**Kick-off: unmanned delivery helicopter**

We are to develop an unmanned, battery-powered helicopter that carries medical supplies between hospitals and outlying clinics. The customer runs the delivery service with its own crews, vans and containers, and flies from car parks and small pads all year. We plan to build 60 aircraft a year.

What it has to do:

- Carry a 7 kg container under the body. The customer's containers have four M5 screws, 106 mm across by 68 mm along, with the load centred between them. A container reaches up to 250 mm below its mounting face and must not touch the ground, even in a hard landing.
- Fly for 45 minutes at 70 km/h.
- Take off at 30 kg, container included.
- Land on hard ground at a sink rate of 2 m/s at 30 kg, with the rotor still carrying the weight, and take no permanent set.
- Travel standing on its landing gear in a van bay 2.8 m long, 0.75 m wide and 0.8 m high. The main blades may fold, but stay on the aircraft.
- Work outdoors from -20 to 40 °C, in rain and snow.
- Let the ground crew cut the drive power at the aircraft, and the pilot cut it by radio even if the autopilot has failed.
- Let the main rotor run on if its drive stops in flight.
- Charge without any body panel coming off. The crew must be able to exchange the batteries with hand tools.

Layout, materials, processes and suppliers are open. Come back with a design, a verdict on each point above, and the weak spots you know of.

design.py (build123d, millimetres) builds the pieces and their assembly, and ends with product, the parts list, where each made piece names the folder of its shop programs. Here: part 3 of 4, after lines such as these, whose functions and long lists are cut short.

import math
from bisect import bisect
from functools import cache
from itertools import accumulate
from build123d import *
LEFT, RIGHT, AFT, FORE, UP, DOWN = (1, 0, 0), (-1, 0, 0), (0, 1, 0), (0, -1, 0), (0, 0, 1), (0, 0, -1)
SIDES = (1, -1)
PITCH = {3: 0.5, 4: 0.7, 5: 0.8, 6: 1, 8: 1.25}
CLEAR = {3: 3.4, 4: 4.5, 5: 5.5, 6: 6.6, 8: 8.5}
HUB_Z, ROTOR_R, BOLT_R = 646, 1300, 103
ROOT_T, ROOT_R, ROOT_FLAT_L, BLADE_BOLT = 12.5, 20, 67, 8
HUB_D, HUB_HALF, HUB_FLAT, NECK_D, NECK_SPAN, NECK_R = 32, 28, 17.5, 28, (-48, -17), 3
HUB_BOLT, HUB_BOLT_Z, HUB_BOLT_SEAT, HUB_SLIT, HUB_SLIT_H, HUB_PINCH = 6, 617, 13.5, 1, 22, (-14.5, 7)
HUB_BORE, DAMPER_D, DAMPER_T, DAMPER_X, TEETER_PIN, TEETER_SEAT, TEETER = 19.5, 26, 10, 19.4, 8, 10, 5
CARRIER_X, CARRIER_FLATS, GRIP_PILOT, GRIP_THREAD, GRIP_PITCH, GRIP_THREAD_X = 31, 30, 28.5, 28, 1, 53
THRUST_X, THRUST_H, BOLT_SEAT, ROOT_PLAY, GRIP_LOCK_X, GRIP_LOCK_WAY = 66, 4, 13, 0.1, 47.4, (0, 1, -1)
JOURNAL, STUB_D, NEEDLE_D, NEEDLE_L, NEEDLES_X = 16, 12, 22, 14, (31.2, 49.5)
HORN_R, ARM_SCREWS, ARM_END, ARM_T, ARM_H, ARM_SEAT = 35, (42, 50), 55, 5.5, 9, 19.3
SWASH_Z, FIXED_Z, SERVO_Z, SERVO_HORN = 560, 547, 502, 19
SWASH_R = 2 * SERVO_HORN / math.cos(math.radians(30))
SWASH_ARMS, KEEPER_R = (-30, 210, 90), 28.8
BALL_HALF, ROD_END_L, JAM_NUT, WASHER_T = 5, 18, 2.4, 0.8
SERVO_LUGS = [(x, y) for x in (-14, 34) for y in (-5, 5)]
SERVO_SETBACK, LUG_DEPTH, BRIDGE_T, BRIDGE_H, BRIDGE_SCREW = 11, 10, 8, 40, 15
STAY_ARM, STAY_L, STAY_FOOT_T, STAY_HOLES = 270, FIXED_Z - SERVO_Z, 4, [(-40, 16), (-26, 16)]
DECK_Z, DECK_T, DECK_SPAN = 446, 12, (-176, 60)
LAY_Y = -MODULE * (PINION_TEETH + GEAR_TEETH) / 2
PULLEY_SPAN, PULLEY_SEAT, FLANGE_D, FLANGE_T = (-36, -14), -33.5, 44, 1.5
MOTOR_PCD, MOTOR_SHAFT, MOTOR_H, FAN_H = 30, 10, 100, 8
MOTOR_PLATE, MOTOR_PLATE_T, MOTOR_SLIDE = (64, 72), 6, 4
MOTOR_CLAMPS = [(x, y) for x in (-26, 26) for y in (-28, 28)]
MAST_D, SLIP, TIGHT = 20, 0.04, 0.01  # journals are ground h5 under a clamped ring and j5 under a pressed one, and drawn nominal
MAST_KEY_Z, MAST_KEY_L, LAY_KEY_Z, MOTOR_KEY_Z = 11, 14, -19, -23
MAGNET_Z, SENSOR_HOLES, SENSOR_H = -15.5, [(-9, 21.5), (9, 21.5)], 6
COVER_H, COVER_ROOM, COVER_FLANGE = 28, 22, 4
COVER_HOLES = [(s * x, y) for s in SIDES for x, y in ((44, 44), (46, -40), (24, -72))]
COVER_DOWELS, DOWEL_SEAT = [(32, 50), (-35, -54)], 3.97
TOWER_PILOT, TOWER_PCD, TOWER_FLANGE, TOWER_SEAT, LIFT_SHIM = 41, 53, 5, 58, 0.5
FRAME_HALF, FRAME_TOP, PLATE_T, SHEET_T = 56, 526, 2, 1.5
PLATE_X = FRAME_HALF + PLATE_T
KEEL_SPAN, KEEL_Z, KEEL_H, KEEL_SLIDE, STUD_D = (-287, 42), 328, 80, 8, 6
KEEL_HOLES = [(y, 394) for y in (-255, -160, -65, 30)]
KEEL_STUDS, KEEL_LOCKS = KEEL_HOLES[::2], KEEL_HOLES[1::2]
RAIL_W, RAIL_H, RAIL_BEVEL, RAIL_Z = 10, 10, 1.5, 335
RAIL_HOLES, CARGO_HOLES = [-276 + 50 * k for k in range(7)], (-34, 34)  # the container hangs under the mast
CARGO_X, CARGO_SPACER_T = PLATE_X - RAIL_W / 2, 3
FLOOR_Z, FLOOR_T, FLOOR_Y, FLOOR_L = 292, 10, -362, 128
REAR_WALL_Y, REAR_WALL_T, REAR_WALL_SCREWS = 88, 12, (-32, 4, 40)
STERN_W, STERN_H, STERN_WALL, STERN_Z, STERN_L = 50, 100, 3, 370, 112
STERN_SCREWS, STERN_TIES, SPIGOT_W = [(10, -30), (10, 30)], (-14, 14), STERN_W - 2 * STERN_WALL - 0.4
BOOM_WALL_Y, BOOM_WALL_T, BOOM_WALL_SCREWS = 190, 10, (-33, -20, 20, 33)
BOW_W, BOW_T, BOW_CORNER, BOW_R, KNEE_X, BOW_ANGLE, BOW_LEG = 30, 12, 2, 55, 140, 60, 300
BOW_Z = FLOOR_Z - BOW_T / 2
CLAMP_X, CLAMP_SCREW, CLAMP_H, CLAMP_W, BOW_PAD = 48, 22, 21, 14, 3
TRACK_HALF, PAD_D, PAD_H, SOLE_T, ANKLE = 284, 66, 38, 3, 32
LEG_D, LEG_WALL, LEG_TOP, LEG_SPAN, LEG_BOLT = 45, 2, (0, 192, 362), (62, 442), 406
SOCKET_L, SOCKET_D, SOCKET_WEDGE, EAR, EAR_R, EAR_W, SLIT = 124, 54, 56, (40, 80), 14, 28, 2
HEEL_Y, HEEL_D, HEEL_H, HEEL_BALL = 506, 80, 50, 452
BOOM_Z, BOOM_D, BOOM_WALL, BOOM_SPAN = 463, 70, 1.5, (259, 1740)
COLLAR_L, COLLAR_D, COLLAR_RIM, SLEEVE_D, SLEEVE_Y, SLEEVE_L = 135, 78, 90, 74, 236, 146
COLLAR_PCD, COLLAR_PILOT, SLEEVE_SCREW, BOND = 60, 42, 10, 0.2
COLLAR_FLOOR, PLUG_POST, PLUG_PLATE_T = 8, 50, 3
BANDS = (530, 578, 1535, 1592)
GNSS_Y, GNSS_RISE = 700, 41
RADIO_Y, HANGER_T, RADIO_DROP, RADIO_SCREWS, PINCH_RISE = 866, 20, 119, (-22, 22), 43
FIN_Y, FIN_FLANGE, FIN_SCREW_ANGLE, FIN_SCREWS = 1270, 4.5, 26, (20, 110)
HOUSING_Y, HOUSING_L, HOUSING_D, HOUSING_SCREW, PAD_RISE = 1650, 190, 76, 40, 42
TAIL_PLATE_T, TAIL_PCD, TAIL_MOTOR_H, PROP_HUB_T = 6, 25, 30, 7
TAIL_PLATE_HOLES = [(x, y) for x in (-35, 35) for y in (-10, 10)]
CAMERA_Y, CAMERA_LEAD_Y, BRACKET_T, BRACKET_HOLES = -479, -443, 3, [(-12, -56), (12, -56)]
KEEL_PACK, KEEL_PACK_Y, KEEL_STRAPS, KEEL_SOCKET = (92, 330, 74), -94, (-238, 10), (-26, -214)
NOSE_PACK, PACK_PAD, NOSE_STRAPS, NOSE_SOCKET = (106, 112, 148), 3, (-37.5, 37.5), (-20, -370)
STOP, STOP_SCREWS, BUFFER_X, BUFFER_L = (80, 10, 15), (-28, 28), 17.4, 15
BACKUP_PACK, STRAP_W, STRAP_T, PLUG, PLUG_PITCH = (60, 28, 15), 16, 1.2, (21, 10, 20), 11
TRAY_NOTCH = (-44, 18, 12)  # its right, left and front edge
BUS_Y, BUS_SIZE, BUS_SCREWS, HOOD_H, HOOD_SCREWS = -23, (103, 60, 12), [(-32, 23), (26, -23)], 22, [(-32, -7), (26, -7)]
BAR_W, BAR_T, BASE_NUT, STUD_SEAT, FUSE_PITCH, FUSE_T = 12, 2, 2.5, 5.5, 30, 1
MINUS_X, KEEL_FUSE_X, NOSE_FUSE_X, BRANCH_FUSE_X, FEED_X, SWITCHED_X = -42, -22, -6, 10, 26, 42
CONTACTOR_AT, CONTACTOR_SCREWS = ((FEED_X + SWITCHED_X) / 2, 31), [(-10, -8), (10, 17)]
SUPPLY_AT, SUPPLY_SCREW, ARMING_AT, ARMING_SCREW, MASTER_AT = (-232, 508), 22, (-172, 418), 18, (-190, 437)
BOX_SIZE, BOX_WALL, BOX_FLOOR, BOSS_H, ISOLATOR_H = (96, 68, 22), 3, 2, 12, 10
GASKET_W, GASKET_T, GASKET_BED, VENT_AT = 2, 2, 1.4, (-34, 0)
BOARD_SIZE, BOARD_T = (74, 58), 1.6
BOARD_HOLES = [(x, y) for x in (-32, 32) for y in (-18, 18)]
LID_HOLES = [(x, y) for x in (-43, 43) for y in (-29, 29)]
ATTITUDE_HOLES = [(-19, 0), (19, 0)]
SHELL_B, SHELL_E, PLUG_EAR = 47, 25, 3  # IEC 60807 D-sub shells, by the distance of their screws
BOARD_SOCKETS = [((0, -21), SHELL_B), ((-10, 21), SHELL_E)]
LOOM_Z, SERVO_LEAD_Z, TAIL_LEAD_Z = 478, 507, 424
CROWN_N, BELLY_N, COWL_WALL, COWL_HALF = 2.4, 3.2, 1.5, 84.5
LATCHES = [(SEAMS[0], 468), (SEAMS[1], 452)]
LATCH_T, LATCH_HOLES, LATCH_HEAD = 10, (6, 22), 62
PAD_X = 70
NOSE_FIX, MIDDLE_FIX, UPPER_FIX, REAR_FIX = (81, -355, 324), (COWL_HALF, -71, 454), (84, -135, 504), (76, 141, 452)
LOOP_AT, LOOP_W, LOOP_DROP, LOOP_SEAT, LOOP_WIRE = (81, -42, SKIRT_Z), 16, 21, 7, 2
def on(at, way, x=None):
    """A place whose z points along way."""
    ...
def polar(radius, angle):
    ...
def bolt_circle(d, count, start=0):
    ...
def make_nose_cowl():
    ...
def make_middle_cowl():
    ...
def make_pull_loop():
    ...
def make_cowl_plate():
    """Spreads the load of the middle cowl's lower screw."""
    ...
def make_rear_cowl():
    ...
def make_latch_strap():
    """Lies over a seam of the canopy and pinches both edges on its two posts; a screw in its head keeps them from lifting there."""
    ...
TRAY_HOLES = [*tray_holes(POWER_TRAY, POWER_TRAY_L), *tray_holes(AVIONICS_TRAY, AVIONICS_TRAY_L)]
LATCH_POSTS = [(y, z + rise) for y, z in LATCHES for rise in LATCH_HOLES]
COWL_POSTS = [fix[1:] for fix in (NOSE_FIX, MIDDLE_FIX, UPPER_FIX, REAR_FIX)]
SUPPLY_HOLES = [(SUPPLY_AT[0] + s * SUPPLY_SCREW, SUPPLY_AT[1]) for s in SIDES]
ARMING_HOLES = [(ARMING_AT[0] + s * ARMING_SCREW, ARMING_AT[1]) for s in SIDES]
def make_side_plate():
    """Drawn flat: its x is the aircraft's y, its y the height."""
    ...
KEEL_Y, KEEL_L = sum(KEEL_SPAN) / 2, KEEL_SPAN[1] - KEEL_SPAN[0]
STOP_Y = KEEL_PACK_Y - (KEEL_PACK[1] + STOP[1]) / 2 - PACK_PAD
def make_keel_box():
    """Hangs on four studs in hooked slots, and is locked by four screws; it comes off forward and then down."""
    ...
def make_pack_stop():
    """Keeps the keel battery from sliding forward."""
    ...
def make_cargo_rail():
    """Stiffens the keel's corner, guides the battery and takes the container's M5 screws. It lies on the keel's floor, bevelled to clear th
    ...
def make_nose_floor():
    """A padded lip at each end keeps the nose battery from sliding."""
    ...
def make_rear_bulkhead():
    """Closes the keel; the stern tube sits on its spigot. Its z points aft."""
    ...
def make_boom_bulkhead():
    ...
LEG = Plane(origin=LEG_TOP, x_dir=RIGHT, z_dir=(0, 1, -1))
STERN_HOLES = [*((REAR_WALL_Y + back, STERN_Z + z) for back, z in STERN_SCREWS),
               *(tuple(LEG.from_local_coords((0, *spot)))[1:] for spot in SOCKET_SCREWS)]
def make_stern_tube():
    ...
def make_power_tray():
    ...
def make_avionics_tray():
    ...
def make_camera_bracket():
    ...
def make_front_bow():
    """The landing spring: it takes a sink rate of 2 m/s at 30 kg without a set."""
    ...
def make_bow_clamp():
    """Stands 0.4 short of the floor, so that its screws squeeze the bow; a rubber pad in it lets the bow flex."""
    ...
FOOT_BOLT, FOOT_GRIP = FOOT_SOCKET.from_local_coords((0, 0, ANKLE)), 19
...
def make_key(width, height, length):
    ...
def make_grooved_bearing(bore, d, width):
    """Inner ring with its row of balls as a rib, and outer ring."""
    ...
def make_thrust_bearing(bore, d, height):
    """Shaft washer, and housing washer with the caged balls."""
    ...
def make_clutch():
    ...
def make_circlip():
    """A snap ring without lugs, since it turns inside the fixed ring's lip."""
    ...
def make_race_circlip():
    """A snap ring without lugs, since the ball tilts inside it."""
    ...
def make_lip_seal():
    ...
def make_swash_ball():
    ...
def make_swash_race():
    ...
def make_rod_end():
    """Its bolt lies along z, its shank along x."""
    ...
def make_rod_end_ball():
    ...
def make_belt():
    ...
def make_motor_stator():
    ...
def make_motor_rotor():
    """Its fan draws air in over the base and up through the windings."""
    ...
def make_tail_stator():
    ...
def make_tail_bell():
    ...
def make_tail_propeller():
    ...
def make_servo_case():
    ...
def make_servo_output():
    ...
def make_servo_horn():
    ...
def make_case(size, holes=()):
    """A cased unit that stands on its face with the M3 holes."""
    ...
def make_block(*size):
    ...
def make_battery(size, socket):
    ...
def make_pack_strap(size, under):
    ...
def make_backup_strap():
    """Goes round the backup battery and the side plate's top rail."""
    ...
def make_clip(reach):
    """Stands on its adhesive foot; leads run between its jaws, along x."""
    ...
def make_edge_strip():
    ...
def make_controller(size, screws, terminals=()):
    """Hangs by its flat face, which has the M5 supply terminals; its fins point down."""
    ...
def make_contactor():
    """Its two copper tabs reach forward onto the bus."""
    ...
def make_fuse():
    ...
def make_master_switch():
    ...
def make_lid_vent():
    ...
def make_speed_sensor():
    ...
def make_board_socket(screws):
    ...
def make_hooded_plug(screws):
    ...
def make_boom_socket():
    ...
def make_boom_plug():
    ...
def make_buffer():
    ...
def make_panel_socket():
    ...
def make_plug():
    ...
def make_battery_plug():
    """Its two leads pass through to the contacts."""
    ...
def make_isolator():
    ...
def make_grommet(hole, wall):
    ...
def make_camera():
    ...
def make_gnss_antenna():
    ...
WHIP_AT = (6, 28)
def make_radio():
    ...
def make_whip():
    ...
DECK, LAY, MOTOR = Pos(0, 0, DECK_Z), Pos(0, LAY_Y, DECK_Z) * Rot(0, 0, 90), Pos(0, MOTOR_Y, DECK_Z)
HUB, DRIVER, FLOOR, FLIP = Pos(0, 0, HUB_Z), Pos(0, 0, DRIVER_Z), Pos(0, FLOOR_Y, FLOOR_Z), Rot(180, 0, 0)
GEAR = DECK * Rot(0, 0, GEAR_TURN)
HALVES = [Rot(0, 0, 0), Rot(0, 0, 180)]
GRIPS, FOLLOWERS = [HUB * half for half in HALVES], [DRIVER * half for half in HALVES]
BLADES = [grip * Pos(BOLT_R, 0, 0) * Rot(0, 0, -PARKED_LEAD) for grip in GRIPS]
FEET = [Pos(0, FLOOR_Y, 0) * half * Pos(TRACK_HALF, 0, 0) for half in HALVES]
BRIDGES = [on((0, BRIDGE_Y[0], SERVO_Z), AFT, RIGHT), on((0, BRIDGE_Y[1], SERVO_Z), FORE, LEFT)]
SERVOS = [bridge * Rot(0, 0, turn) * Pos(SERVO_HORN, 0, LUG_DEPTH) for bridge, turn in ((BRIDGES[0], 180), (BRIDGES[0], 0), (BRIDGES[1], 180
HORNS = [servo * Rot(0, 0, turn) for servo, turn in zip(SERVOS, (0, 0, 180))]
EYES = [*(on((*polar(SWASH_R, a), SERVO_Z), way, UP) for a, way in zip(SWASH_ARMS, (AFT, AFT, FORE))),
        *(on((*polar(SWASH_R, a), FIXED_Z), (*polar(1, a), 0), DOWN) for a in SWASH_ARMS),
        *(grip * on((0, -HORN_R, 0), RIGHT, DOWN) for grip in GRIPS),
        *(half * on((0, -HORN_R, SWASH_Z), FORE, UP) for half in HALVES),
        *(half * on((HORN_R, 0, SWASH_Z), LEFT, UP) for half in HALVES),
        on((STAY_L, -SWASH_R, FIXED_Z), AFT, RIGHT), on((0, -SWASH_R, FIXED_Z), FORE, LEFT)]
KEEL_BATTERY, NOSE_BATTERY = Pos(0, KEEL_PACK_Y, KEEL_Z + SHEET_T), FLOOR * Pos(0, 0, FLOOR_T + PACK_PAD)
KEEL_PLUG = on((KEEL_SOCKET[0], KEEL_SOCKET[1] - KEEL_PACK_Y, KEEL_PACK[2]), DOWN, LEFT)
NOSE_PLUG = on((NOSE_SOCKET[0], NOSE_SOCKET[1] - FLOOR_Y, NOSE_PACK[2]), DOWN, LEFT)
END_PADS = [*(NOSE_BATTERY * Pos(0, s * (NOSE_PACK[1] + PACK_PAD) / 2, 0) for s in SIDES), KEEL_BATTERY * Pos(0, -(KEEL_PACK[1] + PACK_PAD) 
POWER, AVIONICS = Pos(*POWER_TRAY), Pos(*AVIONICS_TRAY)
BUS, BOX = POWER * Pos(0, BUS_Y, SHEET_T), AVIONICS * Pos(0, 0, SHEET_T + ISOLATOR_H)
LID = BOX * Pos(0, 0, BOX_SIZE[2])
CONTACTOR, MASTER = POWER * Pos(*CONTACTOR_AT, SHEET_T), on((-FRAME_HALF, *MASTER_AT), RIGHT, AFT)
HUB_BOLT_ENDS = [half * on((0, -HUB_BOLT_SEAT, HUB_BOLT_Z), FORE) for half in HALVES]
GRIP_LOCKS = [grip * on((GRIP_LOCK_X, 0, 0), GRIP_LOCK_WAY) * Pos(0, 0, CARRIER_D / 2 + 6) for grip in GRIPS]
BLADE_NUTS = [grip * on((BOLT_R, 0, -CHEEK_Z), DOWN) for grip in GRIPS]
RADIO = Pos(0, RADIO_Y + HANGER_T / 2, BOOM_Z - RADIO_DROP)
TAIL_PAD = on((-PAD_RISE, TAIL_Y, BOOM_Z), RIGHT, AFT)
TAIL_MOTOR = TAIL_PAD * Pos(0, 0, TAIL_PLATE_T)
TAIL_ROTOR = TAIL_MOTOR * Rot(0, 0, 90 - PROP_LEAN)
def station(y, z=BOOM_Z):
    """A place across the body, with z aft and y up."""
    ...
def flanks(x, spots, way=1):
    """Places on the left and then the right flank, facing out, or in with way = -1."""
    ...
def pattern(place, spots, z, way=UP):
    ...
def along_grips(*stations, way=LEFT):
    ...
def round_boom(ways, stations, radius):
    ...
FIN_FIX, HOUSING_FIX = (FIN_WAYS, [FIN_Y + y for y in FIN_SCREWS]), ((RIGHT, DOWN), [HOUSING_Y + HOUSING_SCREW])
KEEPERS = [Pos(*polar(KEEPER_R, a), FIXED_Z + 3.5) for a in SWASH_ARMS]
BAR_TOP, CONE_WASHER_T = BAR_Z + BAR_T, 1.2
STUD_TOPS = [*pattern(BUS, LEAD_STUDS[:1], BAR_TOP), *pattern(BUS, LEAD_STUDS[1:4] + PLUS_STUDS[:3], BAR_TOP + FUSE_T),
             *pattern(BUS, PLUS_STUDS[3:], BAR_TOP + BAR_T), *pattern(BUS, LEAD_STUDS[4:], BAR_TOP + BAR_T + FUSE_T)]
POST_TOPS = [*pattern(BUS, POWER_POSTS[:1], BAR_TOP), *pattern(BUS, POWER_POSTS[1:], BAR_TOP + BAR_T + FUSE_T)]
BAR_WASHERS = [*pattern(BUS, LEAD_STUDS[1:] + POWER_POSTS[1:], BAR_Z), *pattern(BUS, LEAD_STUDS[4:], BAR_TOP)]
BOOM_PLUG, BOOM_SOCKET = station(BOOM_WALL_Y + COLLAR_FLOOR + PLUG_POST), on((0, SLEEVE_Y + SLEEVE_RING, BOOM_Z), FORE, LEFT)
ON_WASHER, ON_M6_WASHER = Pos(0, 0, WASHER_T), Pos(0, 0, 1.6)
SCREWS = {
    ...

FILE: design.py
    "Tray screw": ("ISO7380", 3, 6, flanks(PLATE_X, TRAY_HOLES)),
    "Post screw": ("ISO7380", 3, 6, flanks(FRAME_HALF, LATCH_POSTS + COWL_POSTS, -1)),
    "Unit screw": ("ISO7380", 3, 8, [*flanks(PLATE_X, ARMING_HOLES), *flanks(PLATE_X, SUPPLY_HOLES)[2:]]),
    "Keel screw": ("ISO7380", 3, 6, flanks(PLATE_X + SHEET_T, KEEL_LOCKS)),
    "Rail screw": ("ISO7380", 3, 8, flanks(PLATE_X + SHEET_T, [(y, RAIL_Z) for y in RAIL_HOLES])),
    "Latch screw": ("ISO7380", 3, 20, flanks(COWL_HALF + LATCH_T, LATCH_POSTS)),
    "Front latch head screw": ("ISO4762", 3, 14, flanks(COWL_HALF + LATCH_T, [(LATCHES[0][0], LATCHES[0][1] + LATCH_HEAD)])),
    "Rear latch head screw": ("ISO4762", 3, 10, flanks(COWL_HALF + LATCH_T, [(LATCHES[1][0], LATCHES[1][1] + LATCH_HEAD)])),
    "Nose cowl screw": ("ISO7380", 3, 16, flanks(NOSE_FIX[0], COWL_POSTS[:1])),
    "Middle cowl screw": ("ISO7380", 3, 20, flanks(MIDDLE_FIX[0] + WASHER_T, COWL_POSTS[1:2])),
    "Upper cowl screw": ("ISO7380", 3, 20, flanks(UPPER_FIX[0], COWL_POSTS[2:3])),
    "Rear cowl screw": ("ISO7380", 3, 12, flanks(REAR_FIX[0], COWL_POSTS[3:])),
    "Stop screw": ("ISO7380", 4, 10, [on((x, STOP_Y, KEEL_Z), DOWN) for x in STOP_SCREWS]),
    "Stern screw": ("ISO7380", 5, 12, [*flanks(STERN_W / 2, STERN_HOLES),
                                       *(on((x, BOOM_WALL_Y - BOOM_WALL_T / 2, STERN_Z + STERN_H / 2 - STERN_WALL), DOWN) for x in STERN_TIES)]),
    "Bow screw": ("ISO4762", 5, 30, pattern(FLOOR, [(a * CLAMP_X, b * CLAMP_SCREW) for a in SIDES for b in SIDES], -CLAMP_H, DOWN)),
    "Foot bolt": ("ISO4762", 4, 45, [foot * on(FOOT_BOLT + Vector(0, FOOT_GRIP, 0), AFT) for foot in FEET]),
    "Heel bolt": ("ISO4762", 4, 60, [on(HEEL_BOLT + Vector(HEEL_GRIP, 0, 0), LEFT)]),
    "Leg pinch screw": ("ISO4762", 6, 25, [LEG.location * on((-EAR_W / 2, *EAR), RIGHT)]),
    "Bracket screw": ("ISO7380", 4, 10, pattern(FLOOR, BRACKET_HOLES, -BRACKET_T, DOWN)),
    "Camera screw": ("ISO7380", 3, 8, [Pos(s * 10, CAMERA_Y, FLOOR_Z) for s in SIDES]),
    "Cover screw": ("ISO4762", 4, 12, pattern(DECK, COVER_HOLES, COVER_FLANGE)),
    "Tower screw": ("ISO4762", 4, 12, pattern(DECK, bolt_circle(TOWER_PCD, 6), COVER_H + TOWER_FLANGE)),
    "Motor screw": ("ISO4762", 4, 12, pattern(MOTOR, bolt_circle(MOTOR_PCD, 4, 45), -MOTOR_PLATE_T, DOWN)),
    "Motor clamp screw": ("ISO4762", 4, 12, pattern(MOTOR, MOTOR_CLAMPS, WASHER_T)),
    "Mast screw, thread lock": ("ISO4762", 8, 20, [DECK * on((0, 0, MAGNET_Z), DOWN)]),
    "Sensor screw": ("ISO7380", 3, 12, pattern(DECK, SENSOR_HOLES, -DECK_T - SENSOR_H, DOWN)),
    "Layshaft screw, thread lock": ("ISO7380", 5, 12, [LAY * on((0, 0, -32), DOWN)]),
    "Pulley screw, thread lock": ("ISO7380", 4, 10, [MOTOR * on((0, 0, PULLEY_SEAT - 1.5), DOWN)]),
    "Servo screw": ("ISO7380", 3, 8, [p for servo in SERVOS for p in pattern(servo, SERVO_LUGS, 2.5 - LUG_DEPTH)]),
    "Horn screw": ("ISO7380", 3, 6, [horn * Pos(0, 0, 6) for horn in HORNS]),
    "Stay screw": ("ISO7380", 3, 12, pattern(BRIDGES[0], STAY_HOLES, -BRIDGE_T - STAY_FOOT_T, DOWN)),
    "Keeper screw": ("ISO7380", 3, 6, [p * ON_WASHER for p in KEEPERS]),
    "Link bolt": ("ISO4762", 3, 14, [eye * Pos(0, 0, BALL_HALF) for eye in EYES]),
    "Hub pinch screw": ("ISO4762", 4, 16, [p * on((*HUB_PINCH, 0), AFT) for p in FOLLOWERS]),
    "Spindle screw, thread lock": ("ISO7380", 8, 16, along_grips(SPINDLE_END + 2.5)),
    "Arm screw": ("ISO4762", 3, 10, [grip * on((x, -ARM_SEAT - ARM_T, 0), FORE) for grip in GRIPS for x in ARM_SCREWS]),
    "Boom plug screw": ("ISO7380", 3, 6, [p for half in (BOOM_PLUG, BOOM_SOCKET) for p in pattern(half, bolt_circle(SHELL_B, 2), 1)]),
    "Collar screw": ("ISO4762", 5, 20, pattern(station(BOOM_WALL_Y), bolt_circle(COLLAR_PCD, 6, 30), -BOOM_WALL_T, DOWN)),
    "Sleeve screw": ("ISO7380", 4, 10, round_boom(SLEEVE_WAYS, [SLEEVE_Y + SLEEVE_SCREW], COLLAR_D / 2)),
    "Radio pinch screw": ("ISO4762", 3, 25, [on((9, RADIO_Y, BOOM_Z + PINCH_RISE), LEFT)]),
    "Radio screw": ("ISO7380", 4, 25, [RADIO * on((0, -HANGER_T, z), FORE) for z in RADIO_SCREWS]),
    "Fin screw": ("ISO7380", 3, 12, round_boom(*FIN_FIX, BOOM_D / 2 + FIN_FLANGE)),
    "Housing screw": ("ISO7380", 3, 10, round_boom(*HOUSING_FIX, HOUSING_D / 2)),
    "Tail plate screw": ("ISO7380", 3, 12, pattern(TAIL_PAD, TAIL_PLATE_HOLES, TAIL_PLATE_T)),
    "Tail motor screw": ("ISO7380", 3, 8, pattern(TAIL_PAD, bolt_circle(TAIL_PCD, 4, 45), 2.5, DOWN)),
    "Propeller screw": ("ISO4762", 3, 12, pattern(TAIL_ROTOR, [(-6, 0), (6, 0)], TAIL_MOTOR_H + PROP_HUB_T)),
    "Bus screw": ("ISO4762", 3, 12, pattern(BUS, BUS_SCREWS, STUD_SEAT)),
    "Terminal stud": ("ISO7380", 5, 25, pattern(BUS, PLUS_STUDS + LEAD_STUDS, STUD_SEAT, DOWN)),
    "Terminal screw": ("ISO4762", 5, 30, [p * Pos(0, 0, CONE_WASHER_T) for p in POST_TOPS]),
    "Hood screw": ("ISO7380", 3, 30, pattern(BUS, HOOD_SCREWS, BUS_SIZE[2] + HOOD_H)),
    "Contactor screw": ("ISO7380", 3, 10, pattern(CONTACTOR, CONTACTOR_SCREWS, 3)),
    "Isolator screw": ("ISO7380", 3, 6, pattern(AVIONICS, BOARD_HOLES, 0, DOWN)),
    "Board screw": ("ISO7380", 3, 6, pattern(BOX, BOARD_HOLES, BOSS_H + BOARD_T)),
    "Lid screw": ("ISO7380", 3, 6, pattern(LID, LID_HOLES, SHEET_T)),
    "Attitude screw": ("ISO7380", 3, 6, pattern(LID, ATTITUDE_HOLES, 0, DOWN)),
    "Loom plug screw": ("ISO4762", 3, 10, pattern(LID, SOCKET_HOLES, SHEET_T + PLUG_EAR)),
}
# The screws of head and linkage are bought with their thread lock on them, dry, so that none runs into a ball, pivot or bearing; each is used once
PRECOAT = " precoated with medium thread lock DIN 267-27"
PRECOATED = ("Link bolt", "Arm screw", "Hub pinch screw", "Keeper screw", "Horn screw")


def screws(name):
    *size, places = SCREWS[name]
    return [place * make_screw(*size) for place in places]


if __name__ == "__main__":
    mast_bearings = [DECK * Pos(0, 0, z) for z in (-9, TOWER_SEAT)]
    lay_bearings = [LAY * Pos(0, 0, z) for z in (-8, COVER_ROOM)]
    assembly = Compound(children=[
        make_nose_cowl(),  # Nose cowl-1
        make_middle_cowl(),  # Middle cowl-1
        make_rear_cowl(),  # Rear cowl-1
        *[on((s * COWL_HALF, y, z), (0, -s, 0), (s, 0, 0)) * make_latch_strap() for s in SIDES for y, z in LATCHES],  # Latch strap
        *[p * make_post(COWL_HALF - COWL_WALL - PLATE_X) for p in flanks(PLATE_X, LATCH_POSTS)],  # Latch post
        *[p * make_post(PAD_X - PLATE_X) for p in flanks(PLATE_X, COWL_POSTS)],  # Cowl post
        *[p * make_cowl_plate() for p in flanks(MIDDLE_FIX[0], COWL_POSTS[1:2])],  # Cowl plate
        Pos(*LOOP_AT) * make_pull_loop(),  # Pull loop-1
        *[on((x, 0, 0), LEFT, AFT) * make_side_plate() for x in (FRAME_HALF, -PLATE_X)],  # Side plate
        *[p * make_clinch_nut() for p in flanks(FRAME_HALF, KEEL_HOLES, -1)],  # Keel nut
        Pos(0, KEEL_Y, KEEL_Z) * make_keel_box(),  # Keel box-1
        *[p * make_shoulder_screw(STUD_D, 2, 3, 4, 10, 1.5) for p in flanks(PLATE_X + 2, KEEL_STUDS)],  # Keel stud
        Pos(0, STOP_Y, KEEL_Z + SHEET_T) * make_pack_stop(),  # Pack stop-1
        *[on((s * BUFFER_X, REAR_WALL_Y - 2, STERN_Z), FORE) * make_buffer() for s in SIDES],  # Pack buffer
        *[Pos(s * CARGO_X, KEEL_Y, KEEL_Z + SHEET_T) * make_cargo_rail() for s in SIDES],  # Cargo rail
        *[Pos(s * CARGO_X, y, KEEL_Z - CARGO_SPACER_T) * disc(12, CLEAR[5], CARGO_SPACER_T) for s in SIDES for y in CARGO_HOLES],  # Cargo spacer
        FLOOR * make_nose_floor(),  # Nose floor-1
        station(REAR_WALL_Y, STERN_Z) * make_rear_bulkhead(),  # Rear bulkhead-1
        station(BOOM_WALL_Y) * make_boom_bulkhead(),  # Boom bulkhead-1
        Pos(0, REAR_WALL_Y, STERN_Z) * make_stern_tube(),  # Stern tube-1
        FLOOR * Pos(0, 0, -BRACKET_T) * make_camera_bracket(),  # Camera bracket-1
        Pos(0, CAMERA_Y, FLOOR_Z - BRACKET_T) * make_camera(),  # Camera-1
        Pos(0, CAMERA_LEAD_Y, FLOOR_Z - BRACKET_T) * make_grommet(12, BRACKET_T),  # Camera grommet-1

        Pos(0, FLOOR_Y, BOW_Z) * make_front_bow(),  # Front bow-1
        *[FLOOR * Pos(s * CLAMP_X, 0, 0) * make_bow_clamp() for s in SIDES],  # Bow clamp
        *[FLOOR * Pos(s * CLAMP_X, 0, -BOW_T - BOW_PAD) * make_block(CLAMP_W, BOW_W, BOW_PAD) for s in SIDES],  # Bow pad
        *[foot * make_front_foot() for foot in FEET],  # Front foot
        LEG.location * make_leg_socket(),  # Leg socket-1
        LEG.location * Pos(0, 0, LEG_SPAN[0]) * make_rear_leg(),  # Rear leg-1
        Pos(0, HEEL_Y, 0) * make_rear_foot(),  # Rear foot-1
        Pos(0, HEEL_Y, SOLE_T) * make_heel_buffer(),  # Heel buffer-1
        *[p * make_sole() for p in (*FEET, Pos(0, HEEL_Y, 0))],  # Sole
        *[foot * on(FOOT_BOLT - Vector(0, FOOT_GRIP, 0), FORE) * make_lock_nut(4) for foot in FEET],  # Foot nut
        on(HEEL_BOLT - Vector(HEEL_GRIP, 0, 0), RIGHT) * make_lock_nut(4),  # Foot nut-3

        DECK * make_gearbox_plate(),  # Gearbox plate-1
        DECK * make_gearbox_cover(),  # Gearbox cover-1
        *[p * make_pin(4, 12) for p in pattern(DECK, COVER_DOWELS, COVER_FLANGE - 12)],  # Cover dowel
        DECK * make_mast_tower(),  # Mast tower-1
        DECK * make_mast(),  # Mast-1
        *[p * make_grooved_bearing(MAST_D, 37, 9)[0] for p in mast_bearings],  # Mast bearing inner
        *[p * make_grooved_bearing(MAST_D, 37, 9)[1] for p in mast_bearings],  # Mast bearing outer
        DECK * Pos(0, 0, COVER_ROOM) * make_thrust_bearing(MAST_D, 35, 10)[0],  # Lift bearing shaft ring-1
        DECK * Pos(0, 0, COVER_ROOM) * make_thrust_bearing(MAST_D, 35, 10)[1],  # Lift bearing housing ring-1
        DECK * Pos(0, 0, COVER_ROOM + 10) * disc(35, 25, LIFT_SHIM),  # Lift shim-1
        DECK * Pos(0, 0, TOWER_SEAT + 9) * make_lip_seal(),  # Mast seal-1
        DECK * make_mast_spacer(),  # Mast spacer-1
        DECK * Pos(0, 0, 4) * make_clutch(),  # Sprag clutch-1
        DECK * Pos(9.5, 0, MAST_KEY_Z - MAST_KEY_L / 2) * make_block(4, 6, MAST_KEY_L),  # Mast key-1
        GEAR * make_main_gear(),  # Main gear-1
        GEAR * Pos(23.5, 0, 4) * make_block(3, 3, 14),  # Clutch key-1
        *[p * make_end_washer() for p in (*along_grips(SPINDLE_END), DECK * Pos(0, 0, -11.5))],  # End washer
        DECK * Pos(0, 0, MAGNET_Z) * disc(24, 8.1, 4),  # Magnet wheel-1
        DECK * Pos(0, 0, -DECK_T) * make_speed_sensor(),  # Rotor speed sensor-1
        LAY * make_layshaft(),  # Layshaft-1
        *[p * make_grooved_bearing(12, 28, 8)[0] for p in lay_bearings],  # Layshaft bearing inner
        *[p * make_grooved_bearing(12, 28, 8)[1] for p in lay_bearings],  # Layshaft bearing outer
        LAY * Pos(3.6, 0, LAY_KEY_Z) * make_key(4, 4, 16),  # Layshaft key-1
        LAY * make_large_pulley(),  # Large pulley-1
        LAY * Pos(0, 0, -32) * make_pulley_washer(),  # Pulley washer-1
        Pos(0, LAY_Y, DECK_Z + PULLEY_SPAN[0] + 1) * make_belt(),  # Belt-1
        MOTOR * make_motor_plate(),  # Motor plate-1
        *[p * disc(9, 4.3, WASHER_T) for p in pattern(MOTOR, MOTOR_CLAMPS, 0)],  # Motor clamp washer
        MOTOR * make_motor_stator(),  # Main motor stator-1
        MOTOR * make_motor_rotor(),  # Main motor rotor-1
        MOTOR * Pos(3.2, 0, MOTOR_KEY_Z) * make_key(3, 3, 16),  # Motor key-1
        MOTOR * make_motor_pulley(),  # Motor pulley-1
        MOTOR * Pos(0, 0, PULLEY_SEAT - 1.5) * disc(16, 4.3, 1.5),  # Motor pulley washer-1

        *[p * make_servo_bridge() for p in BRIDGES],  # Servo bridge
        *[p * make_servo_case() for p in SERVOS],  # Servo case
        *[p * make_servo_output() for p in SERVOS],  # Servo output
        *[p * make_servo_horn() for p in HORNS],  # Servo horn
        *[p * make_rod_end() for p in EYES],  # Rod end
        *[p * make_rod_end_ball() for p in EYES],  # Rod end ball
        *[p * on((ROD_END_L, 0, 0), LEFT, AFT) * make_nut(3, 5.5, JAM_NUT) for p in EYES[:10] + EYES[12:]],  # Jam nut
        *[Pos(*polar(SWASH_R, a), FIXED_Z - 10) * make_rod() for a in SWASH_ARMS],  # Servo rod
        on((STAY_L - 10, -SWASH_R, FIXED_Z), LEFT) * make_rod(),  # Servo rod-4
        BRIDGES[0] * make_stay_bracket(),  # Stay bracket-1
        Pos(0, 0, FIXED_Z) * make_fixed_ring(),  # Fixed ring-1
        Pos(0, 0, FIXED_Z - 3.5) * make_grooved_bearing(40, 52, 7)[0],  # Swash bearing inner-1
        Pos(0, 0, FIXED_Z - 3.5) * make_grooved_bearing(40, 52, 7)[1],  # Swash bearing outer-1
        *[p * disc(9, 3.2, WASHER_T) for p in KEEPERS],  # Keeper washer
        Pos(0, 0, FIXED_Z - 3.5 - CLIP_T) * make_circlip(),  # Swash circlip-1
        Pos(0, 0, SWASH_Z) * make_turning_ring(),  # Turning ring-1
        Pos(0, 0, SWASH_Z) * make_swash_race(),  # Swash race-1
        Pos(0, 0, SWASH_Z) * make_swash_ball(),  # Swash ball-1
        Pos(0, 0, SWASH_Z + RACE_GROOVE[2] - CLIP_T) * make_race_circlip(),  # Race circlip-1

        *[p * make_follower_arm() for p in FOLLOWERS],  # Follower arm
        *[p * Pos(HORN_R, 0, 0) * make_follower_link() for p in FOLLOWERS],  # Follower link
        *[p * on((0, HUB_FLAT + 3, 0), AFT) * make_pivot_bush() for p in FOLLOWERS],  # Pivot bush
        *[p * on((HORN_R, 0, 0), AFT) * make_pivot_bush() for p in FOLLOWERS],  # Pivot bush
        *[p * on((0, HUB_FLAT + 6, 0), AFT) * make_pivot_screw() for p in FOLLOWERS],  # Pivot screw
        *[p * on((HORN_R, -3, 0), FORE) * make_pivot_screw() for p in FOLLOWERS],  # Pivot screw
        *[half * Pos(0, -HORN_R, (HUB_Z + SWASH_Z) / 2) * make_pitch_rod() for half in HALVES],  # Pitch rod
        HUB * make_rotor_hub(),  # Rotor hub-1
        *[p * disc(12, 6.4, 1.6) for p in HUB_BOLT_ENDS],  # Hub washer
        HUB_BOLT_ENDS[0] * ON_M6_WASHER * make_shoulder_screw(HUB_BOLT, 30, 5, 9.5, 10, 4.5),  # Hub bolt-1
        HUB_BOLT_ENDS[1] * ON_M6_WASHER * make_lock_nut(5),  # Hub nut-1
        HUB * on((0, 0, 0), AFT) * make_teeter_pin(),  # Teeter pin-1
        *[p * on((0, HUB_FLAT, 0), AFT) * make_teeter_bush() for p in GRIPS],  # Teeter bush
        *[p * on((0, PIN_GROOVE[1], 0), AFT, DOWN) * make_e_clip() for p in GRIPS],  # Teeter clip
        HUB * make_spindle(),  # Spindle-1
        *[p * make_damper() for p in along_grips(DAMPER_X)],  # Damper
        *[p * disc(24, JOURNAL + 0.1, 1.5) for p in along_grips(DAMPER_X + DAMPER_T)],  # Grip shim
        *[p * make_bearing_carrier() for p in GRIPS],  # Bearing carrier
        *[p * make_blade_grip() for p in GRIPS],  # Blade grip
        *[p * make_rod(4, 6) for p in GRIP_LOCKS],  # Grip set screw
        *[p * disc(NEEDLE_D, JOURNAL + SLIP, NEEDLE_L) for p in along_grips(*NEEDLES_X)],  # Grip bearing
        *[p * disc(26, STUB_D, 1) for p in along_grips(SPINDLE_END, way=RIGHT)],  # Thrust bearing shaft ring
        *[p * disc(26, STUB_D + 0.2, THRUST_H - 1) for p in along_grips(THRUST_X)],  # Thrust bearing housing ring
        *[p * make_pitch_arm() for p in GRIPS],  # Pitch arm
        *[p * make_main_blade() for p in BLADES],  # Main blade
        *[p * Pos(BOLT_R, 0, BOLT_SEAT) * make_shoulder_screw(BLADE_BOLT, 30, 6, 11, 13, 5.5) for p in GRIPS],  # Blade bolt
        *[p * disc(12, 6.4, 1.6) for p in BLADE_NUTS],  # Blade washer
        *[p * ON_M6_WASHER * make_lock_nut(6) for p in BLADE_NUTS],  # Blade nut

        station(BOOM_WALL_Y) * make_boom_collar(),  # Boom collar-1
        station(SLEEVE_Y) * make_boom_sleeve(),  # Boom sleeve-1
        *[p * make_plug_post() for p in pattern(station(BOOM_WALL_Y), bolt_circle(SHELL_B, 2), COLLAR_FLOOR)],  # Plug post
        BOOM_PLUG * make_boom_plug(),  # Boom plug-1
        BOOM_SOCKET * make_boom_socket(),  # Boom socket-1
        station(SLEEVE_Y + SLEEVE_RING) * make_plug_plate(),  # Plug plate-1
        Pos(0, BOOM_SPAN[0], BOOM_Z) * make_tail_boom(),  # Tail boom-1
        *[on((0, y, BOOM_Z + s * BOOM_D / 2), (0, 0, -s)) * make_grommet(10, BOOM_WALL + 0.6) for s, y in zip(SIDES, (GNSS_Y, RADIO_LEAD_Y))],  # Boom grommet
        *[p * make_rivet_nut() for fix in (FIN_FIX, HOUSING_FIX) for p in round_boom(*fix, BOOM_D / 2)],  # Boom nut
        *[station(y) * disc(BOOM_D + 4, BOOM_D, 12) for y in BANDS],  # Boom band
        Pos(0, GNSS_Y, BOOM_Z) * make_antenna_saddle(),  # Antenna saddle-1
        Pos(0, GNSS_Y, BOOM_Z + GNSS_RISE) * make_gnss_antenna(),  # Satellite antenna-1
        Pos(0, RADIO_Y, BOOM_Z) * make_radio_clamp(),  # Radio clamp-1
        on((-9, RADIO_Y, BOOM_Z + PINCH_RISE), RIGHT) * make_lock_nut(3),  # Radio pinch nut-1
        RADIO * make_radio(),  # Radio-1
        RADIO * Pos(*WHIP_AT, -41) * make_whip(),  # Whip antenna-1
        RADIO * on((0, 38, 0), AFT, RIGHT) * make_case((30, 56, 12)),  # Stop receiver-1
        Pos(0, FIN_Y, BOOM_Z) * make_ventral_fin(),  # Ventral fin-1
        Pos(0, HOUSING_Y, BOOM_Z) * make_tail_housing(),  # Tail housing-1
        *[p * make_insert() for p in pattern(TAIL_PAD, TAIL_PLATE_HOLES, 0)],  # Tail insert
        TAIL_PAD * make_tail_motor_plate(),  # Tail motor plate-1

        TAIL_MOTOR * make_tail_stator(),  # Tail motor stator-1
        TAIL_ROTOR * make_tail_bell(),  # Tail motor rotor-1
        TAIL_ROTOR * Pos(0, 0, TAIL_MOTOR_H + PROP_HUB_T / 2) * FLIP * make_tail_propeller(),  # Tail propeller-1

        KEEL_BATTERY * make_battery(KEEL_PACK, KEEL_PLUG),  # Keel battery-1
        NOSE_BATTERY * make_battery(NOSE_PACK, NOSE_PLUG),  # Nose battery-1
        *[p * make_battery_plug() for p in (KEEL_BATTERY * KEEL_PLUG, NOSE_BATTERY * NOSE_PLUG)],  # Battery plug
        *[KEEL_BATTERY * Pos(0, y - KEEL_PACK_Y, 0) * make_pack_strap(KEEL_PACK, SHEET_T) for y in KEEL_STRAPS],  # Keel strap
        *[NOSE_BATTERY * Pos(0, y, 0) * make_pack_strap(NOSE_PACK, FLOOR_T + PACK_PAD) for y in NOSE_STRAPS],  # Nose strap
        *[FLOOR * Pos(s * (NOSE_PACK[0] / 2 - 10), 0, FLOOR_T) * make_block(20, NOSE_PACK[1], PACK_PAD) for s in SIDES],  # Nose pad
        *[p * make_block(STOP[0], PACK_PAD, STOP[2] - PACK_PAD) for p in END_PADS],  # End pad
        POWER * make_power_tray(),  # Power tray-1
        AVIONICS * make_avionics_tray(),  # Avionics tray-1
        *[p * make_clinch_nut() for p in flanks(FRAME_HALF - SHEET_T, TRAY_HOLES, -1)],  # Tray nut
        BUS * make_bus_block(),  # Bus block-1
        *[p * make_nut(5, 8, BASE_NUT) for p in pattern(BUS, PLUS_STUDS + LEAD_STUDS, BUS_SIZE[2])],  # Base nut
        *[p * make_power_post() for p in pattern(BUS, POWER_POSTS, -SHEET_T)],  # Power post
        BUS * Pos(0, 0, BAR_Z) * make_plus_bar(),  # Plus bar-1
        BUS * Pos(0, 0, BAR_Z) * make_minus_bar(),  # Minus bar-1
        *[p * make_bar_washer() for p in BAR_WASHERS],  # Bar washer
        *[BUS * Pos(x, 0, BAR_TOP) * make_fuse() for x in FUSED_X[:2]],  # Fuse
        *[BUS * Pos(x, 0, z) * make_fuse() for x, z in ((BRANCH_FUSE_X, BAR_TOP), (SWITCHED_X, BAR_TOP + BAR_T))],  # Branch fuse
        *[p * make_flange_nut() for p in STUD_TOPS],  # Terminal nut
        *[p * disc(11, 5.3, CONE_WASHER_T) for p in POST_TOPS],  # Terminal washer
        BUS * Pos(0, 0, BUS_SIZE[2]) * make_bus_hood(),  # Bus hood-1
        CONTACTOR * make_contactor(),  # Contactor-1
        POWER * Pos(0, BUS_Y, 0) * make_controller((100, 56, 30), BUS_SCREWS, POWER_POSTS),  # Main controller-1
        POWER * Pos(*CONTACTOR_AT) * make_controller((30, 44, 12), CONTACTOR_SCREWS),  # Tail controller-1
        POWER * on((TRAY_NOTCH[0], 35, SHEET_T / 2), LEFT, AFT) * make_edge_strip(),  # Edge strip-1
        POWER * on((-22, TRAY_NOTCH[2], SHEET_T / 2), AFT, LEFT) * make_edge_strip(),  # Edge strip-2
        on((FRAME_HALF, *SUPPLY_AT), RIGHT, AFT) * make_case(BACKUP_PACK),  # Backup battery-1
        Pos(FRAME_HALF, *SUPPLY_AT) * make_backup_strap(),  # Backup strap-1
        on((-FRAME_HALF, *SUPPLY_AT), LEFT, AFT) * make_case((70, 28, 16), bolt_circle(2 * SUPPLY_SCREW, 2)),  # Regulator-1
        on((FRAME_HALF, *ARMING_AT), RIGHT, AFT) * make_panel_socket(),  # Arming socket-1
        on((FRAME_HALF, *ARMING_AT), RIGHT, AFT) * make_plug(),  # Arming plug-1
        on((-FRAME_HALF, *ARMING_AT), LEFT, AFT) * make_panel_socket(),  # Charge socket-1
        on((-FRAME_HALF, *ARMING_AT), LEFT, AFT) * make_plug(),  # Charge cap-1
        MASTER * make_master_switch(),  # Master switch-1
        *[p * make_nut(6, 8, 2) for p in (MASTER * Pos(0, 0, PLATE_T), LID * Pos(*VENT_AT, -2))],  # Panel nut
        *[p * make_isolator() for p in pattern(AVIONICS, BOARD_HOLES, SHEET_T)],  # Isolator
        BOX * make_avionics_box(),  # Avionics box-1
        BOX * Pos(0, 0, BOSS_H) * make_flight_board(),  # Flight board-1
        BOX * Pos(*BOARD_SOCKETS[0][0], BOSS_H + BOARD_T) * make_board_socket(SHELL_B),  # Body loom socket-1
        BOX * Pos(*BOARD_SOCKETS[1][0], BOSS_H + BOARD_T) * make_board_socket(SHELL_E),  # Tail loom socket-1
        LID * Pos(0, 0, -GASKET_BED) * make_lid_gasket(),  # Lid gasket-1
        LID * make_avionics_lid(),  # Avionics lid-1
        LID * Pos(*VENT_AT, SHEET_T) * make_lid_vent(),  # Lid vent-1
        LID * Pos(0, 0, SHEET_T) * make_case((46, 24, 14), ATTITUDE_HOLES),  # Attitude unit-1
        LID * Pos(*BOARD_SOCKETS[0][0], SHEET_T) * make_hooded_plug(SHELL_B),  # Body loom plug-1
        LID * Pos(*BOARD_SOCKETS[1][0], SHEET_T) * make_hooded_plug(SHELL_E),  # Tail loom plug-1
        *[p * make_clip(19) for p in flanks(FRAME_HALF, [(-154, LOOM_Z), (-58, LOOM_Z)], -1)],  # Loom clip
        on((-FRAME_HALF, -154, SERVO_LEAD_Z), LEFT, AFT) * make_clip(19),  # Loom clip-5
        *[on((FRAME_HALF, y, TAIL_LEAD_Z), RIGHT, AFT) * make_clip(13) for y in (-90, -40, 10)],  # Lead clip
        on((-PLATE_X, -418, 380), RIGHT, UP) * make_clip(13),  # Lead clip-4
        on((-PLATE_X, -337, 479), RIGHT, (0, 9, 5)) * make_clip(13),  # Lead clip-5

        *screws("Frame screw, thread lock"),  # Frame screw, thread lock
        *screws("Tray screw"),  # Tray screw
        *screws("Post screw"),  # Post screw
        *screws("Unit screw"),  # Unit screw
        *screws("Keel screw"),  # Keel screw
        *screws("Rail screw"),  # Rail screw
        *screws("Latch screw"),  # Latch screw
        *screws("Front latch head screw"),  # Front latch head screw
        *screws("Rear latch head screw"),  # Rear latch head screw
        *screws("Nose cowl screw"),  # Nose cowl screw
        *screws("Middle cowl screw"),  # Middle cowl screw
        *screws("Upper cowl screw"),  # Upper cowl screw
        *screws("Rear cowl screw"),  # Rear cowl screw
        *screws("Stop screw"),  # Stop screw
        *screws("Stern screw"),  # Stern screw
        *screws("Bow screw"),  # Bow screw
        *screws("Foot bolt"),  # Foot bolt
        *screws("Heel bolt"),  # Heel bolt
        *screws("Leg pinch screw"),  # Leg pinch screw
        *screws("Bracket screw"),  # Bracket screw
        *screws("Camera screw"),  # Camera screw
        *screws("Cover screw"),  # Cover screw
        *screws("Tower screw"),  # Tower screw
        *screws("Motor screw"),  # Motor screw
        *screws("Motor clamp screw"),  # Motor clamp screw
        *screws("Mast screw, thread lock"),  # Mast screw, thread lock
        *screws("Sensor screw"),  # Sensor screw
        *screws("Layshaft screw, thread lock"),  # Layshaft screw, thread lock
        *screws("Pulley screw, thread lock"),  # Pulley screw, thread lock
        *screws("Servo screw"),  # Servo screw
        *screws("Horn screw"),  # Horn screw
        *screws("Stay screw"),  # Stay screw
        *screws("Keeper screw"),  # Keeper screw
        *screws("Link bolt"),  # Link bolt
        *screws("Hub pinch screw"),  # Hub pinch screw
        *screws("Spindle screw, thread lock"),  # Spindle screw, thread lock
        *screws("Arm screw"),  # Arm screw
        *screws("Boom plug screw"),  # Boom plug screw
        *screws("Collar screw"),  # Collar screw
        *screws("Sleeve screw"),  # Sleeve screw
        *screws("Radio pinch screw"),  # Radio pinch screw
        *screws("Radio screw"),  # Radio screw
        *screws("Fin screw"),  # Fin screw
        *screws("Housing screw"),  # Housing screw
        *screws("Tail plate screw"),  # Tail plate screw
        *screws("Tail motor screw"),  # Tail motor screw
        *screws("Propeller screw"),  # Propeller screw
        *screws("Bus screw"),  # Bus screw
        *screws("Terminal stud"),  # Terminal stud
        *screws("Terminal screw"),  # Terminal screw
        *screws("Hood screw"),  # Hood screw
        *screws("Contactor screw"),  # Contactor screw
        *screws("Isolator screw"),  # Isolator screw
        *screws("Board screw"),  # Board screw
        *screws("Lid screw"),  # Lid screw
        *screws("Attitude screw"),  # Attitude screw
        *screws("Loom plug screw"),  # Loom plug screw
    ])

    def copies(name, *numbers):
        """Copies by number; a screw's name alone gives all of them."""
        return [f"{name}-{k}" for k in numbers or range(1, len(SCREWS[name][3]) + 1)]

    def first(name, count, start=1):
        return copies(name, *range(start, start + count))

    def frame_screws(count, start=1):
        return first("Frame screw, thread lock", count, start)

    def made(name, material, finish, *threads):
        return {name: {"folder": name.lower().replace(" ", "_"), "material": material, "finish": finish, **({"threads": list(threads)} if threads else {})}}

    def bought(what, finish, material, grams, *threads):
        return {"bought": what, "finish": finish, "material": material, "grams": grams, **({"threads": list(threads)} if threads else {})}

    def thread(d, start, end, male=False, pitch=None):
        return {"male": male, "d": d, "pitch": pitch or PITCH[d], "from": start, "to": end}

    def tapped_face(d, spots, depth, z=0):
        return [thread(d, (x, y, z), (x, y, z + depth)) for x, y in spots]

    def put(names, way=None, travel=40):
        names = [names] if isinstance(names, str) else names
        return {"put": names, **({"from": list(way), "travel": travel} if way else {})}

    def buckle(name, count):
        return {"put": first(name, count), "in_place": "threaded"}

    def group(name, *steps):
        return {"group": name, "steps": list(steps)}

    def both_flanks(name, count, travel=30):
        return [put(first(name, count), LEFT, travel), put(first(name, count, count + 1), RIGHT, travel)]

    def rings(name, k):
        return [f"{name} inner-{k}", f"{name} outer-{k}"]

    def eye(k):
        return [f"Rod end-{k}", f"Rod end ball-{k}"]

    def joint(name, kind, parent, child, at, axis, span=None, **more):
        return {"name": name, "type": kind, "on": parent, "moves": child, "at": list(at), "axis": list(axis), **({"range": span} if span else {}), **more}

    def cable(d, colour, *corners):
        """A lead on the airframe: straight between its corners, which are rounded to 3.1 diameters."""
        spots = [Vector(p) for p in corners]
        legs = [(b - a).normalized() for a, b in zip(spots, spots[1:])]
        run = [(spots[0], legs[0])]
        for corner, a, b in zip(spots[1:], legs, legs[1:]):
            reach = 3.1 * d * math.tan(math.radians(a.get_angle(b)) / 2)
            run += [(corner - a * reach, a), (corner + b * reach, b)]
        return {"d": d, "finish": f"{colour} rubber", "through": [["frame", list(p), list(way)] for p, way in (*run, (spots[-1], legs[-1]))]}

    def loom(lane, x):
        """A lead's last corners: aft through the clips of one flank, and into the body loom's plug."""
        return [(lane, -166, LOOM_Z), (lane, 20 + abs(lane) * 0.6, LOOM_Z), (x, 84 + abs(x) * 0.6, LOOM_Z), (x, 110, LOOM_Z)]

    def in_boom(x, y):
        """Where a lead lies on the boom's floor."""
        return x, y, BOOM_Z - math.sqrt(31.5 ** 2 - x ** 2)

    AL6061, AL7075, AL5052, ALLOY, STAINLESS = "aluminium 6061-T6", "aluminium 7075-T6", "aluminium 5052-H32", "alloy steel 42CrMo4", "stainless steel 303"
    CASE_STEEL = "case-hardening steel 16MnCr5"
    ORANGE, OLIVE, DARK_OLIVE, GOLD = "#f4661b paint", "#767b66 paint", "#4a4c44 paint", "#b0a574 anodised aluminium"
    WHITE, CARBON, BLACK, NYLON = "#e9e9ee paint", "#34353a paint", "#232326 anodised aluminium", "#2a2b2e plastic"
    MAIN_MOTOR = "brushless outrunner motor 63100, 270 rpm/V, 44 V 120 A 4500 W, 160 A peak, fan-cooled, with Hall sensors and thermistor"
    TAIL_DRIVE = "brushless outrunner motor 5014, 170 rpm/V, 44 V 500 W, 800 W peak"
    SERVO = "brushless servo 40 x 20, 8 V, 5 N m, steel gears, magnetic encoder, sealed"
    ROD_END = "rod end M3, 8 mm ball with collars"
    SWASH_BALL = "spherical plain bearing igubal EGLM-20 20x35x16, its ball of dry-running polymer"
    THRUST_NEEDLES = "needle thrust bearing AXK1226 with two washers AS1226, 12x26x4"
    STEEL = ("steel", "bearing steel 100Cr6")
    HANDS = [(1, "left", LEFT), (2, "right", RIGHT)]
    CHANNELS = [(1, "left"), (2, "right"), (3, "rear")]
    DOWN_LEG = tuple(LEG.z_dir)
    CLIPS = {1: [*first("Loom clip", 2), *first("Lead clip", 3)], 2: [*first("Loom clip", 3, 3), *first("Lead clip", 2, 4)]}

    product = {
        "name": "Unmanned delivery helicopter",
        "yearly": 60,
        "balances": True,
        "pieces": {
            **made("Nose cowl", "PA12", ORANGE), **made("Middle cowl", "PA12", ORANGE), **made("Rear cowl", "PA12", ORANGE),
            **made("Cowl plate", "stainless steel 304", "stainless steel"), **made("Pull loop", "stainless steel 304", "stainless steel"),
            **made("Pack stop", AL6061, BLACK),
            **made("Latch strap", AL6061, "#9c9474 anodised aluminium"), **made("Side plate", AL6061, DARK_OLIVE), **made("Keel box", AL5052, OLIVE),
            **made("Cargo rail", AL6061, BLACK), **made("Nose floor", AL6061, BLACK), **made("Rear bulkhead", AL6061, OLIVE),
            **made("Boom bulkhead", AL6061, BLACK), **made("Stern tube", AL6061, OLIVE), **made("Camera bracket", AL6061, BLACK),
            **made("Front bow", AL7075, CARBON), **made("Bow clamp", AL6061, GOLD), **made("Front foot", "PA12", NYLON),
            **made("Leg socket", AL6061, BLACK), **made("Rear leg", AL7075, CARBON), **made("Rear foot", "PA12", NYLON),
            **made("Sole", "rubber EPDM", "black rubber"),
            **made("Heel buffer", "foam", "black rubber"),  # microcellular polyurethane elastomer, 350 kg/m3, 0.7 MPa at half its height
            **made("Gearbox plate", AL6061, BLACK), **made("Gearbox cover", AL6061, GOLD), **made("Mast tower", AL7075, GOLD),
            **made("Mast", ALLOY, "steel"), **made("Mast spacer", STAINLESS, "stainless steel"), **made("End washer", ALLOY, "blackened steel"),
            **made("Main gear", ALLOY, "blackened steel"), **made("Layshaft", CASE_STEEL, "blackened steel"), **made("Motor plate", AL6061, GOLD),
            **made("Pulley washer", STAINLESS, "stainless steel"),
            **made("Servo bridge", AL6061, GOLD), **made("Stay bracket", AL6061, GOLD), **made("Fixed ring", AL7075, GOLD),
            **made("Turning ring", AL7075, GOLD), **made("Follower arm", AL7075, GOLD),
            **made("Follower link", "brass C360", "brass"), **made("Pitch rod", ALLOY, "steel"),
            **made("Rotor hub", AL7075, GOLD), **made("Spindle", CASE_STEEL, "blackened steel"), **made("Damper", "rubber NBR", "black rubber"),
            **made("Blade grip", AL7075, GOLD, thread(GRIP_THREAD, (GRIP_THREAD_X, 0, 0), (GRIP_THREAD_END, 0, 0), False, GRIP_PITCH)),
            **made("Bearing carrier", AL7075, GOLD, thread(GRIP_THREAD, (GRIP_THREAD_X - 1, 0, 0), (THRUST_X, 0, 0), True, GRIP_PITCH)),
            **made("Pitch arm", AL7075, GOLD), **made("Teeter pin", "stainless steel 420", "stainless steel"),
            **made("Boom collar", AL6061, GOLD), **made("Boom sleeve", AL6061, BLACK), **made("Plug plate", AL6061, BLACK),
            **made("Antenna saddle", "PA12", NYLON), **made("Radio clamp", "PA12", NYLON), **made("Ventral fin", "PA12", ORANGE),
            **made("Tail housing", "PA12", CARBON), **made("Tail motor plate", AL6061, BLACK),
            **made("Power tray", AL5052, BLACK), **made("Avionics tray", AL5052, BLACK), **made("Bus block", "phenolic laminate", "brown plastic"),
            **made("Plus bar", "copper", "tin"), **made("Minus bar", "copper", "tin"), **made("Bar washer", "copper", "tin"),
            **made("Power post", "brass C360", "tin"), **made("Bus hood", "PA12", NYLON),
            **made("Lid gasket", "foam", "black rubber"), **made("Avionics box", AL6061, BLACK), **made("Avionics lid", AL5052, BLACK),
            **made("Flight board", "FR4", "green plastic"),

            **{name: {"bought": f"{standard} M{d}x{length}" + (PRECOAT if name in PRECOATED else ""),
                      **({"finish": "blackened steel"} if "latch head" in name else {})}
               for name, (standard, d, length, _) in SCREWS.items()},
            "Keel nut": {"bought": "CLINCH M3"}, "Tray nut": {"bought": "CLINCH M3"}, "Tail insert": {"bought": "INSERT M3x4"},
            "Foot nut": {"bought": "ISO10511 M4"}, "Hub nut": {"bought": "ISO7040 M5"}, "Radio pinch nut": {"bought": "ISO10511 M3"},
            "Cover dowel": {"bought": "ISO2338 4x12"}, "Blade nut": {"bought": "ISO7040 M6"}, "Teeter clip": {"bought": "DIN6799 7"},
            "Motor clamp washer": {"bought": "ISO7089 M4"}, "Hub washer": {"bought": "ISO7089 M6"}, "Blade washer": {"bought": "ISO7089 M6"},
            "Grip set screw": {"bought": "ISO4026 M4x6" + PRECOAT}, "Base nut": {"bought": "ISO4035 M5"},
            "Hub bolt": bought("shoulder screw ISO 7379 6x30, M5", "blackened steel", ALLOY, 10, thread(5, (0, 0, -30), (0, 0, -39.5), True)),
            "Blade bolt": bought("shoulder screw ISO 7379 8x30, M6", "blackened steel", ALLOY, 19, thread(6, (0, 0, -30), (0, 0, -41), True)),
            "Keel stud": bought("low-head shoulder screw 6x2, M3", "blackened steel", ALLOY, 1.5, thread(3, (0, 0, -2), (0, 0, -6), True)),
            "Terminal nut": bought("all-metal flange lock nut DIN 6927 M5", "zinc steel", "steel C45", 2, thread(5, (0, 0, 0), (0, 0, 6))),
            "Terminal washer": bought("conical spring washer DIN 6796 M5", "zinc steel", "spring steel", 0.7),
            "Motor pulley washer": bought("wide washer 4.3x16x1.5", "stainless steel", "stainless steel 304", 2),
            "Boom nut": {**bought("blind rivet nut M3, thin head", "stainless steel", "stainless steel 304", 0.8, thread(3, (0, 0, -3), (0, 0, -7.5))), "set": True},
            "Tail boom": bought("carbon fibre tube 70 x 1.5, cut and drilled", CARBON, "carbon fibre", 740),
            "Main blade": bought("carbon rotor blade 1200 mm, root 12.5 with an 8 mm steel bush, of a balanced pair", WHITE, "carbon fibre", 550),
            "Large pulley": bought("timing pulley HTD 48-5M-20, bore 12 with keyway", BLACK, AL7075, 125),
            "Motor pulley": bought("flanged timing pulley HTD 26-5M-20, bore 10 with keyway", BLACK, AL7075, 75),
            "Teeter bush": bought("flanged plain bush 8x10x7.5, PTFE-lined", "bronze", "phosphor bronze", 2),
            "Pivot bush": bought("plain bush 4x5.5x4, wrapped, PTFE-lined", "bronze", "phosphor bronze", 0.4),
            "Layshaft bearing inner": bought("ball bearing 6001-2RS C3 12x28x8", *STEEL, 9),
            "Layshaft bearing outer": bought("ball bearing 6001-2RS C3 12x28x8", *STEEL, 13),
            "Grip bearing": bought("drawn cup needle bearing HK1614-RS 16x22x14", *STEEL, 13),
            "Mast bearing inner": bought("ball bearing 6904-2RS C3 20x37x9", *STEEL, 17),
            "Mast bearing outer": bought("ball bearing 6904-2RS C3 20x37x9", *STEEL, 20),
            "Swash bearing inner": bought("ball bearing 6808-2RS C3 40x52x7", *STEEL, 16),
            "Swash bearing outer": bought("ball bearing 6808-2RS C3 40x52x7", *STEEL, 17),
            "Lift bearing shaft ring": bought("thrust ball bearing 51104 20x35x10", *STEEL, 13),
            "Lift bearing housing ring": bought("thrust ball bearing 51104 20x35x10", *STEEL, 24),
            "Thrust bearing shaft ring": bought(THRUST_NEEDLES, *STEEL, 3), "Thrust bearing housing ring": bought(THRUST_NEEDLES, *STEEL, 6),
            "Swash ball": bought(SWASH_BALL, "#d8cf9a plastic", "PA6", 6), "Swash race": bought(SWASH_BALL, "black plastic", "PA6-GF30", 6),
            "Rod end": bought(ROD_END, "blackened steel", "stainless steel 304", 4, thread(3, (ROD_END_L - 1.2, 0, 0), (ROD_END_L - 10, 0, 0))),
            "Rod end ball": bought(ROD_END, "stainless steel", "stainless steel 420", 1.7),
            "Sprag clutch": bought("sprag clutch CSK20PP 20x47x14, 50 N m", *STEEL, 110),
            "Mast seal": bought("shaft lip seal 20x37x7", "black rubber", "rubber NBR", 8),
            "Swash circlip": {**bought("circlip without lugs, snap ring WR 40, section 2.3x1.5", "blackened steel", "spring steel", 3.4), "flexible": True},
            "Race circlip": {**bought("circlip without lugs for a bore, snap ring BR 35, section 2.3x1.5", "blackened steel", "spring steel", 2.6), "flexible": True},
            "Grip shim": bought("polymer thrust washer 16x24x1.5", "dark grey plastic", "PA6-GF30", 0.5),
            "Lift shim": bought("shim ring DIN 988 25x35x0.5", "steel", "spring steel", 1.8),
            "Keeper washer": bought("wide washer ISO 7093 M3", "stainless steel", "stainless steel 304", 0.4),
            "Mast key": bought("parallel key DIN 6885 B 6x4x14, heat-treated", "steel", ALLOY, 2.6),
            "Clutch key": bought("parallel key DIN 6885 B 3x3x14", "steel", "steel C45", 1),
            "Layshaft key": bought("parallel key DIN 6885 4x4x16", "steel", "steel C45", 2),
            "Motor key": bought("parallel key DIN 6885 3x3x16", "steel", "steel C45", 1),
            "Servo rod": {"bought": "ROD M3x25"}, "Jam nut": {"bought": "ISO4032 M3"},
            "Pivot screw": bought("shoulder screw 4x6, M3" + PRECOAT, "stainless steel", "stainless steel 304", 2, thread(3, (0, 0, -6), (0, 0, -12), True)),
            "Latch post": bought("hexagon spacer M3x25", "aluminium", AL6061, 3, thread(3, (0, 0, 0), (0, 0, 25))),
            "Cowl post": bought("hexagon spacer M3x12", "aluminium", AL6061, 2, thread(3, (0, 0, 0), (0, 0, 12))),
            "Boom band": bought("band clip for 70 mm tube, 12 wide", "#18181a plastic", "PA6", 5),
            "Camera grommet": bought("rubber grommet for a 12 mm hole", "black rubber", "rubber EPDM", 0.8),
            "Boom grommet": bought("rubber grommet for a 10 mm hole", "black rubber", "rubber EPDM", 0.45),
            "Belt": bought("high-power toothed belt HTD 350-5M-20 CXP", "black rubber", "rubber CR", 28),
            "Main motor stator": bought(MAIN_MOTOR, BLACK, AL6061, 620, *tapped_face(4, bolt_circle(MOTOR_PCD, 4, 45), 8)),
            "Main motor rotor": bought(MAIN_MOTOR, "blackened steel", "steel C45", 390, thread(4, (0, 0, PULLEY_SPAN[0] + 0.3), (0, 0, PULLEY_SPAN[0] + 11))),
            "Tail motor stator": bought(TAIL_DRIVE, BLACK, AL6061, 125, *tapped_face(3, bolt_circle(TAIL_PCD, 4, 45), 6)),
            "Tail motor rotor": bought(TAIL_DRIVE, BLACK, AL6061, 75, *tapped_face(3, [(-6, 0), (6, 0)], -6, TAIL_MOTOR_H)),
            "Tail propeller": bought("carbon propeller 18 x 6.1 inch, two blades", "#1b1b1e plastic", "carbon fibre", 32),
            "Servo case": bought(SERVO, BLACK, AL6061, 76),
            "Servo output": bought(SERVO, "steel", "stainless steel 420", 1.8, thread(3, (0, 0, 4), (0, 0, -2))),
            "Servo horn": bought("splined horn 25T, 19 mm", "#b3261e anodised aluminium", AL6061, 3, thread(3, (SERVO_HORN, 0, 6), (SERVO_HORN, 0, 1))),
            "Keel battery": bought("lithium-ion battery 12S5P 44 V 25 Ah with protection board, thermistor and CAN charge gauge", "#24262a plastic", "PC", 4600),
            "Nose battery": bought("lithium-ion battery 12S4P 44 V 20 Ah with protection board, thermistor and CAN charge gauge", "#24262a plastic", "PC", 3750),
            "Battery plug": bought("keyed plug XT90 2+2, two poles of 90 A and two data pins", "#d9b21a plastic", "PA6 V0", 8),
            **{name: bought(f"non-slip webbing strap 16 x {length} with buckle", "black fabric", "fabric", length / 50)
               for name, length in (("Keel strap", 450), ("Nose strap", 650), ("Backup strap", 150))},
            "Nose pad": bought("self-adhesive rubber strip 20x3", "black rubber", "rubber EPDM", 8),
            "End pad": bought("self-adhesive rubber strip 12x3", "black rubber", "rubber EPDM", 3.5),
            "Bow pad": bought("self-adhesive rubber strip 14x3", "black rubber", "rubber EPDM", 1.5),
            "Cargo spacer": bought("plain spacer 5.5x12x3", "aluminium", AL6061, 0.7),
            "Pack buffer": bought("rubber buffer 15x15 with M4 stud", "black rubber", "rubber NR", 5, thread(4, (0, 0, 0), (0, 0, -10), True)),
            "Loom clip": bought("bond-on flat cable clip, 16 wide", "black plastic", "PA6", 0.7),
            "Lead clip": bought("bond-on flat cable clip, 10 wide", "black plastic", "PA6", 0.4),
            "Edge strip": bought("grommet strip for a 1.5 mm edge, 36 long", "black rubber", "rubber EPDM", 0.5),
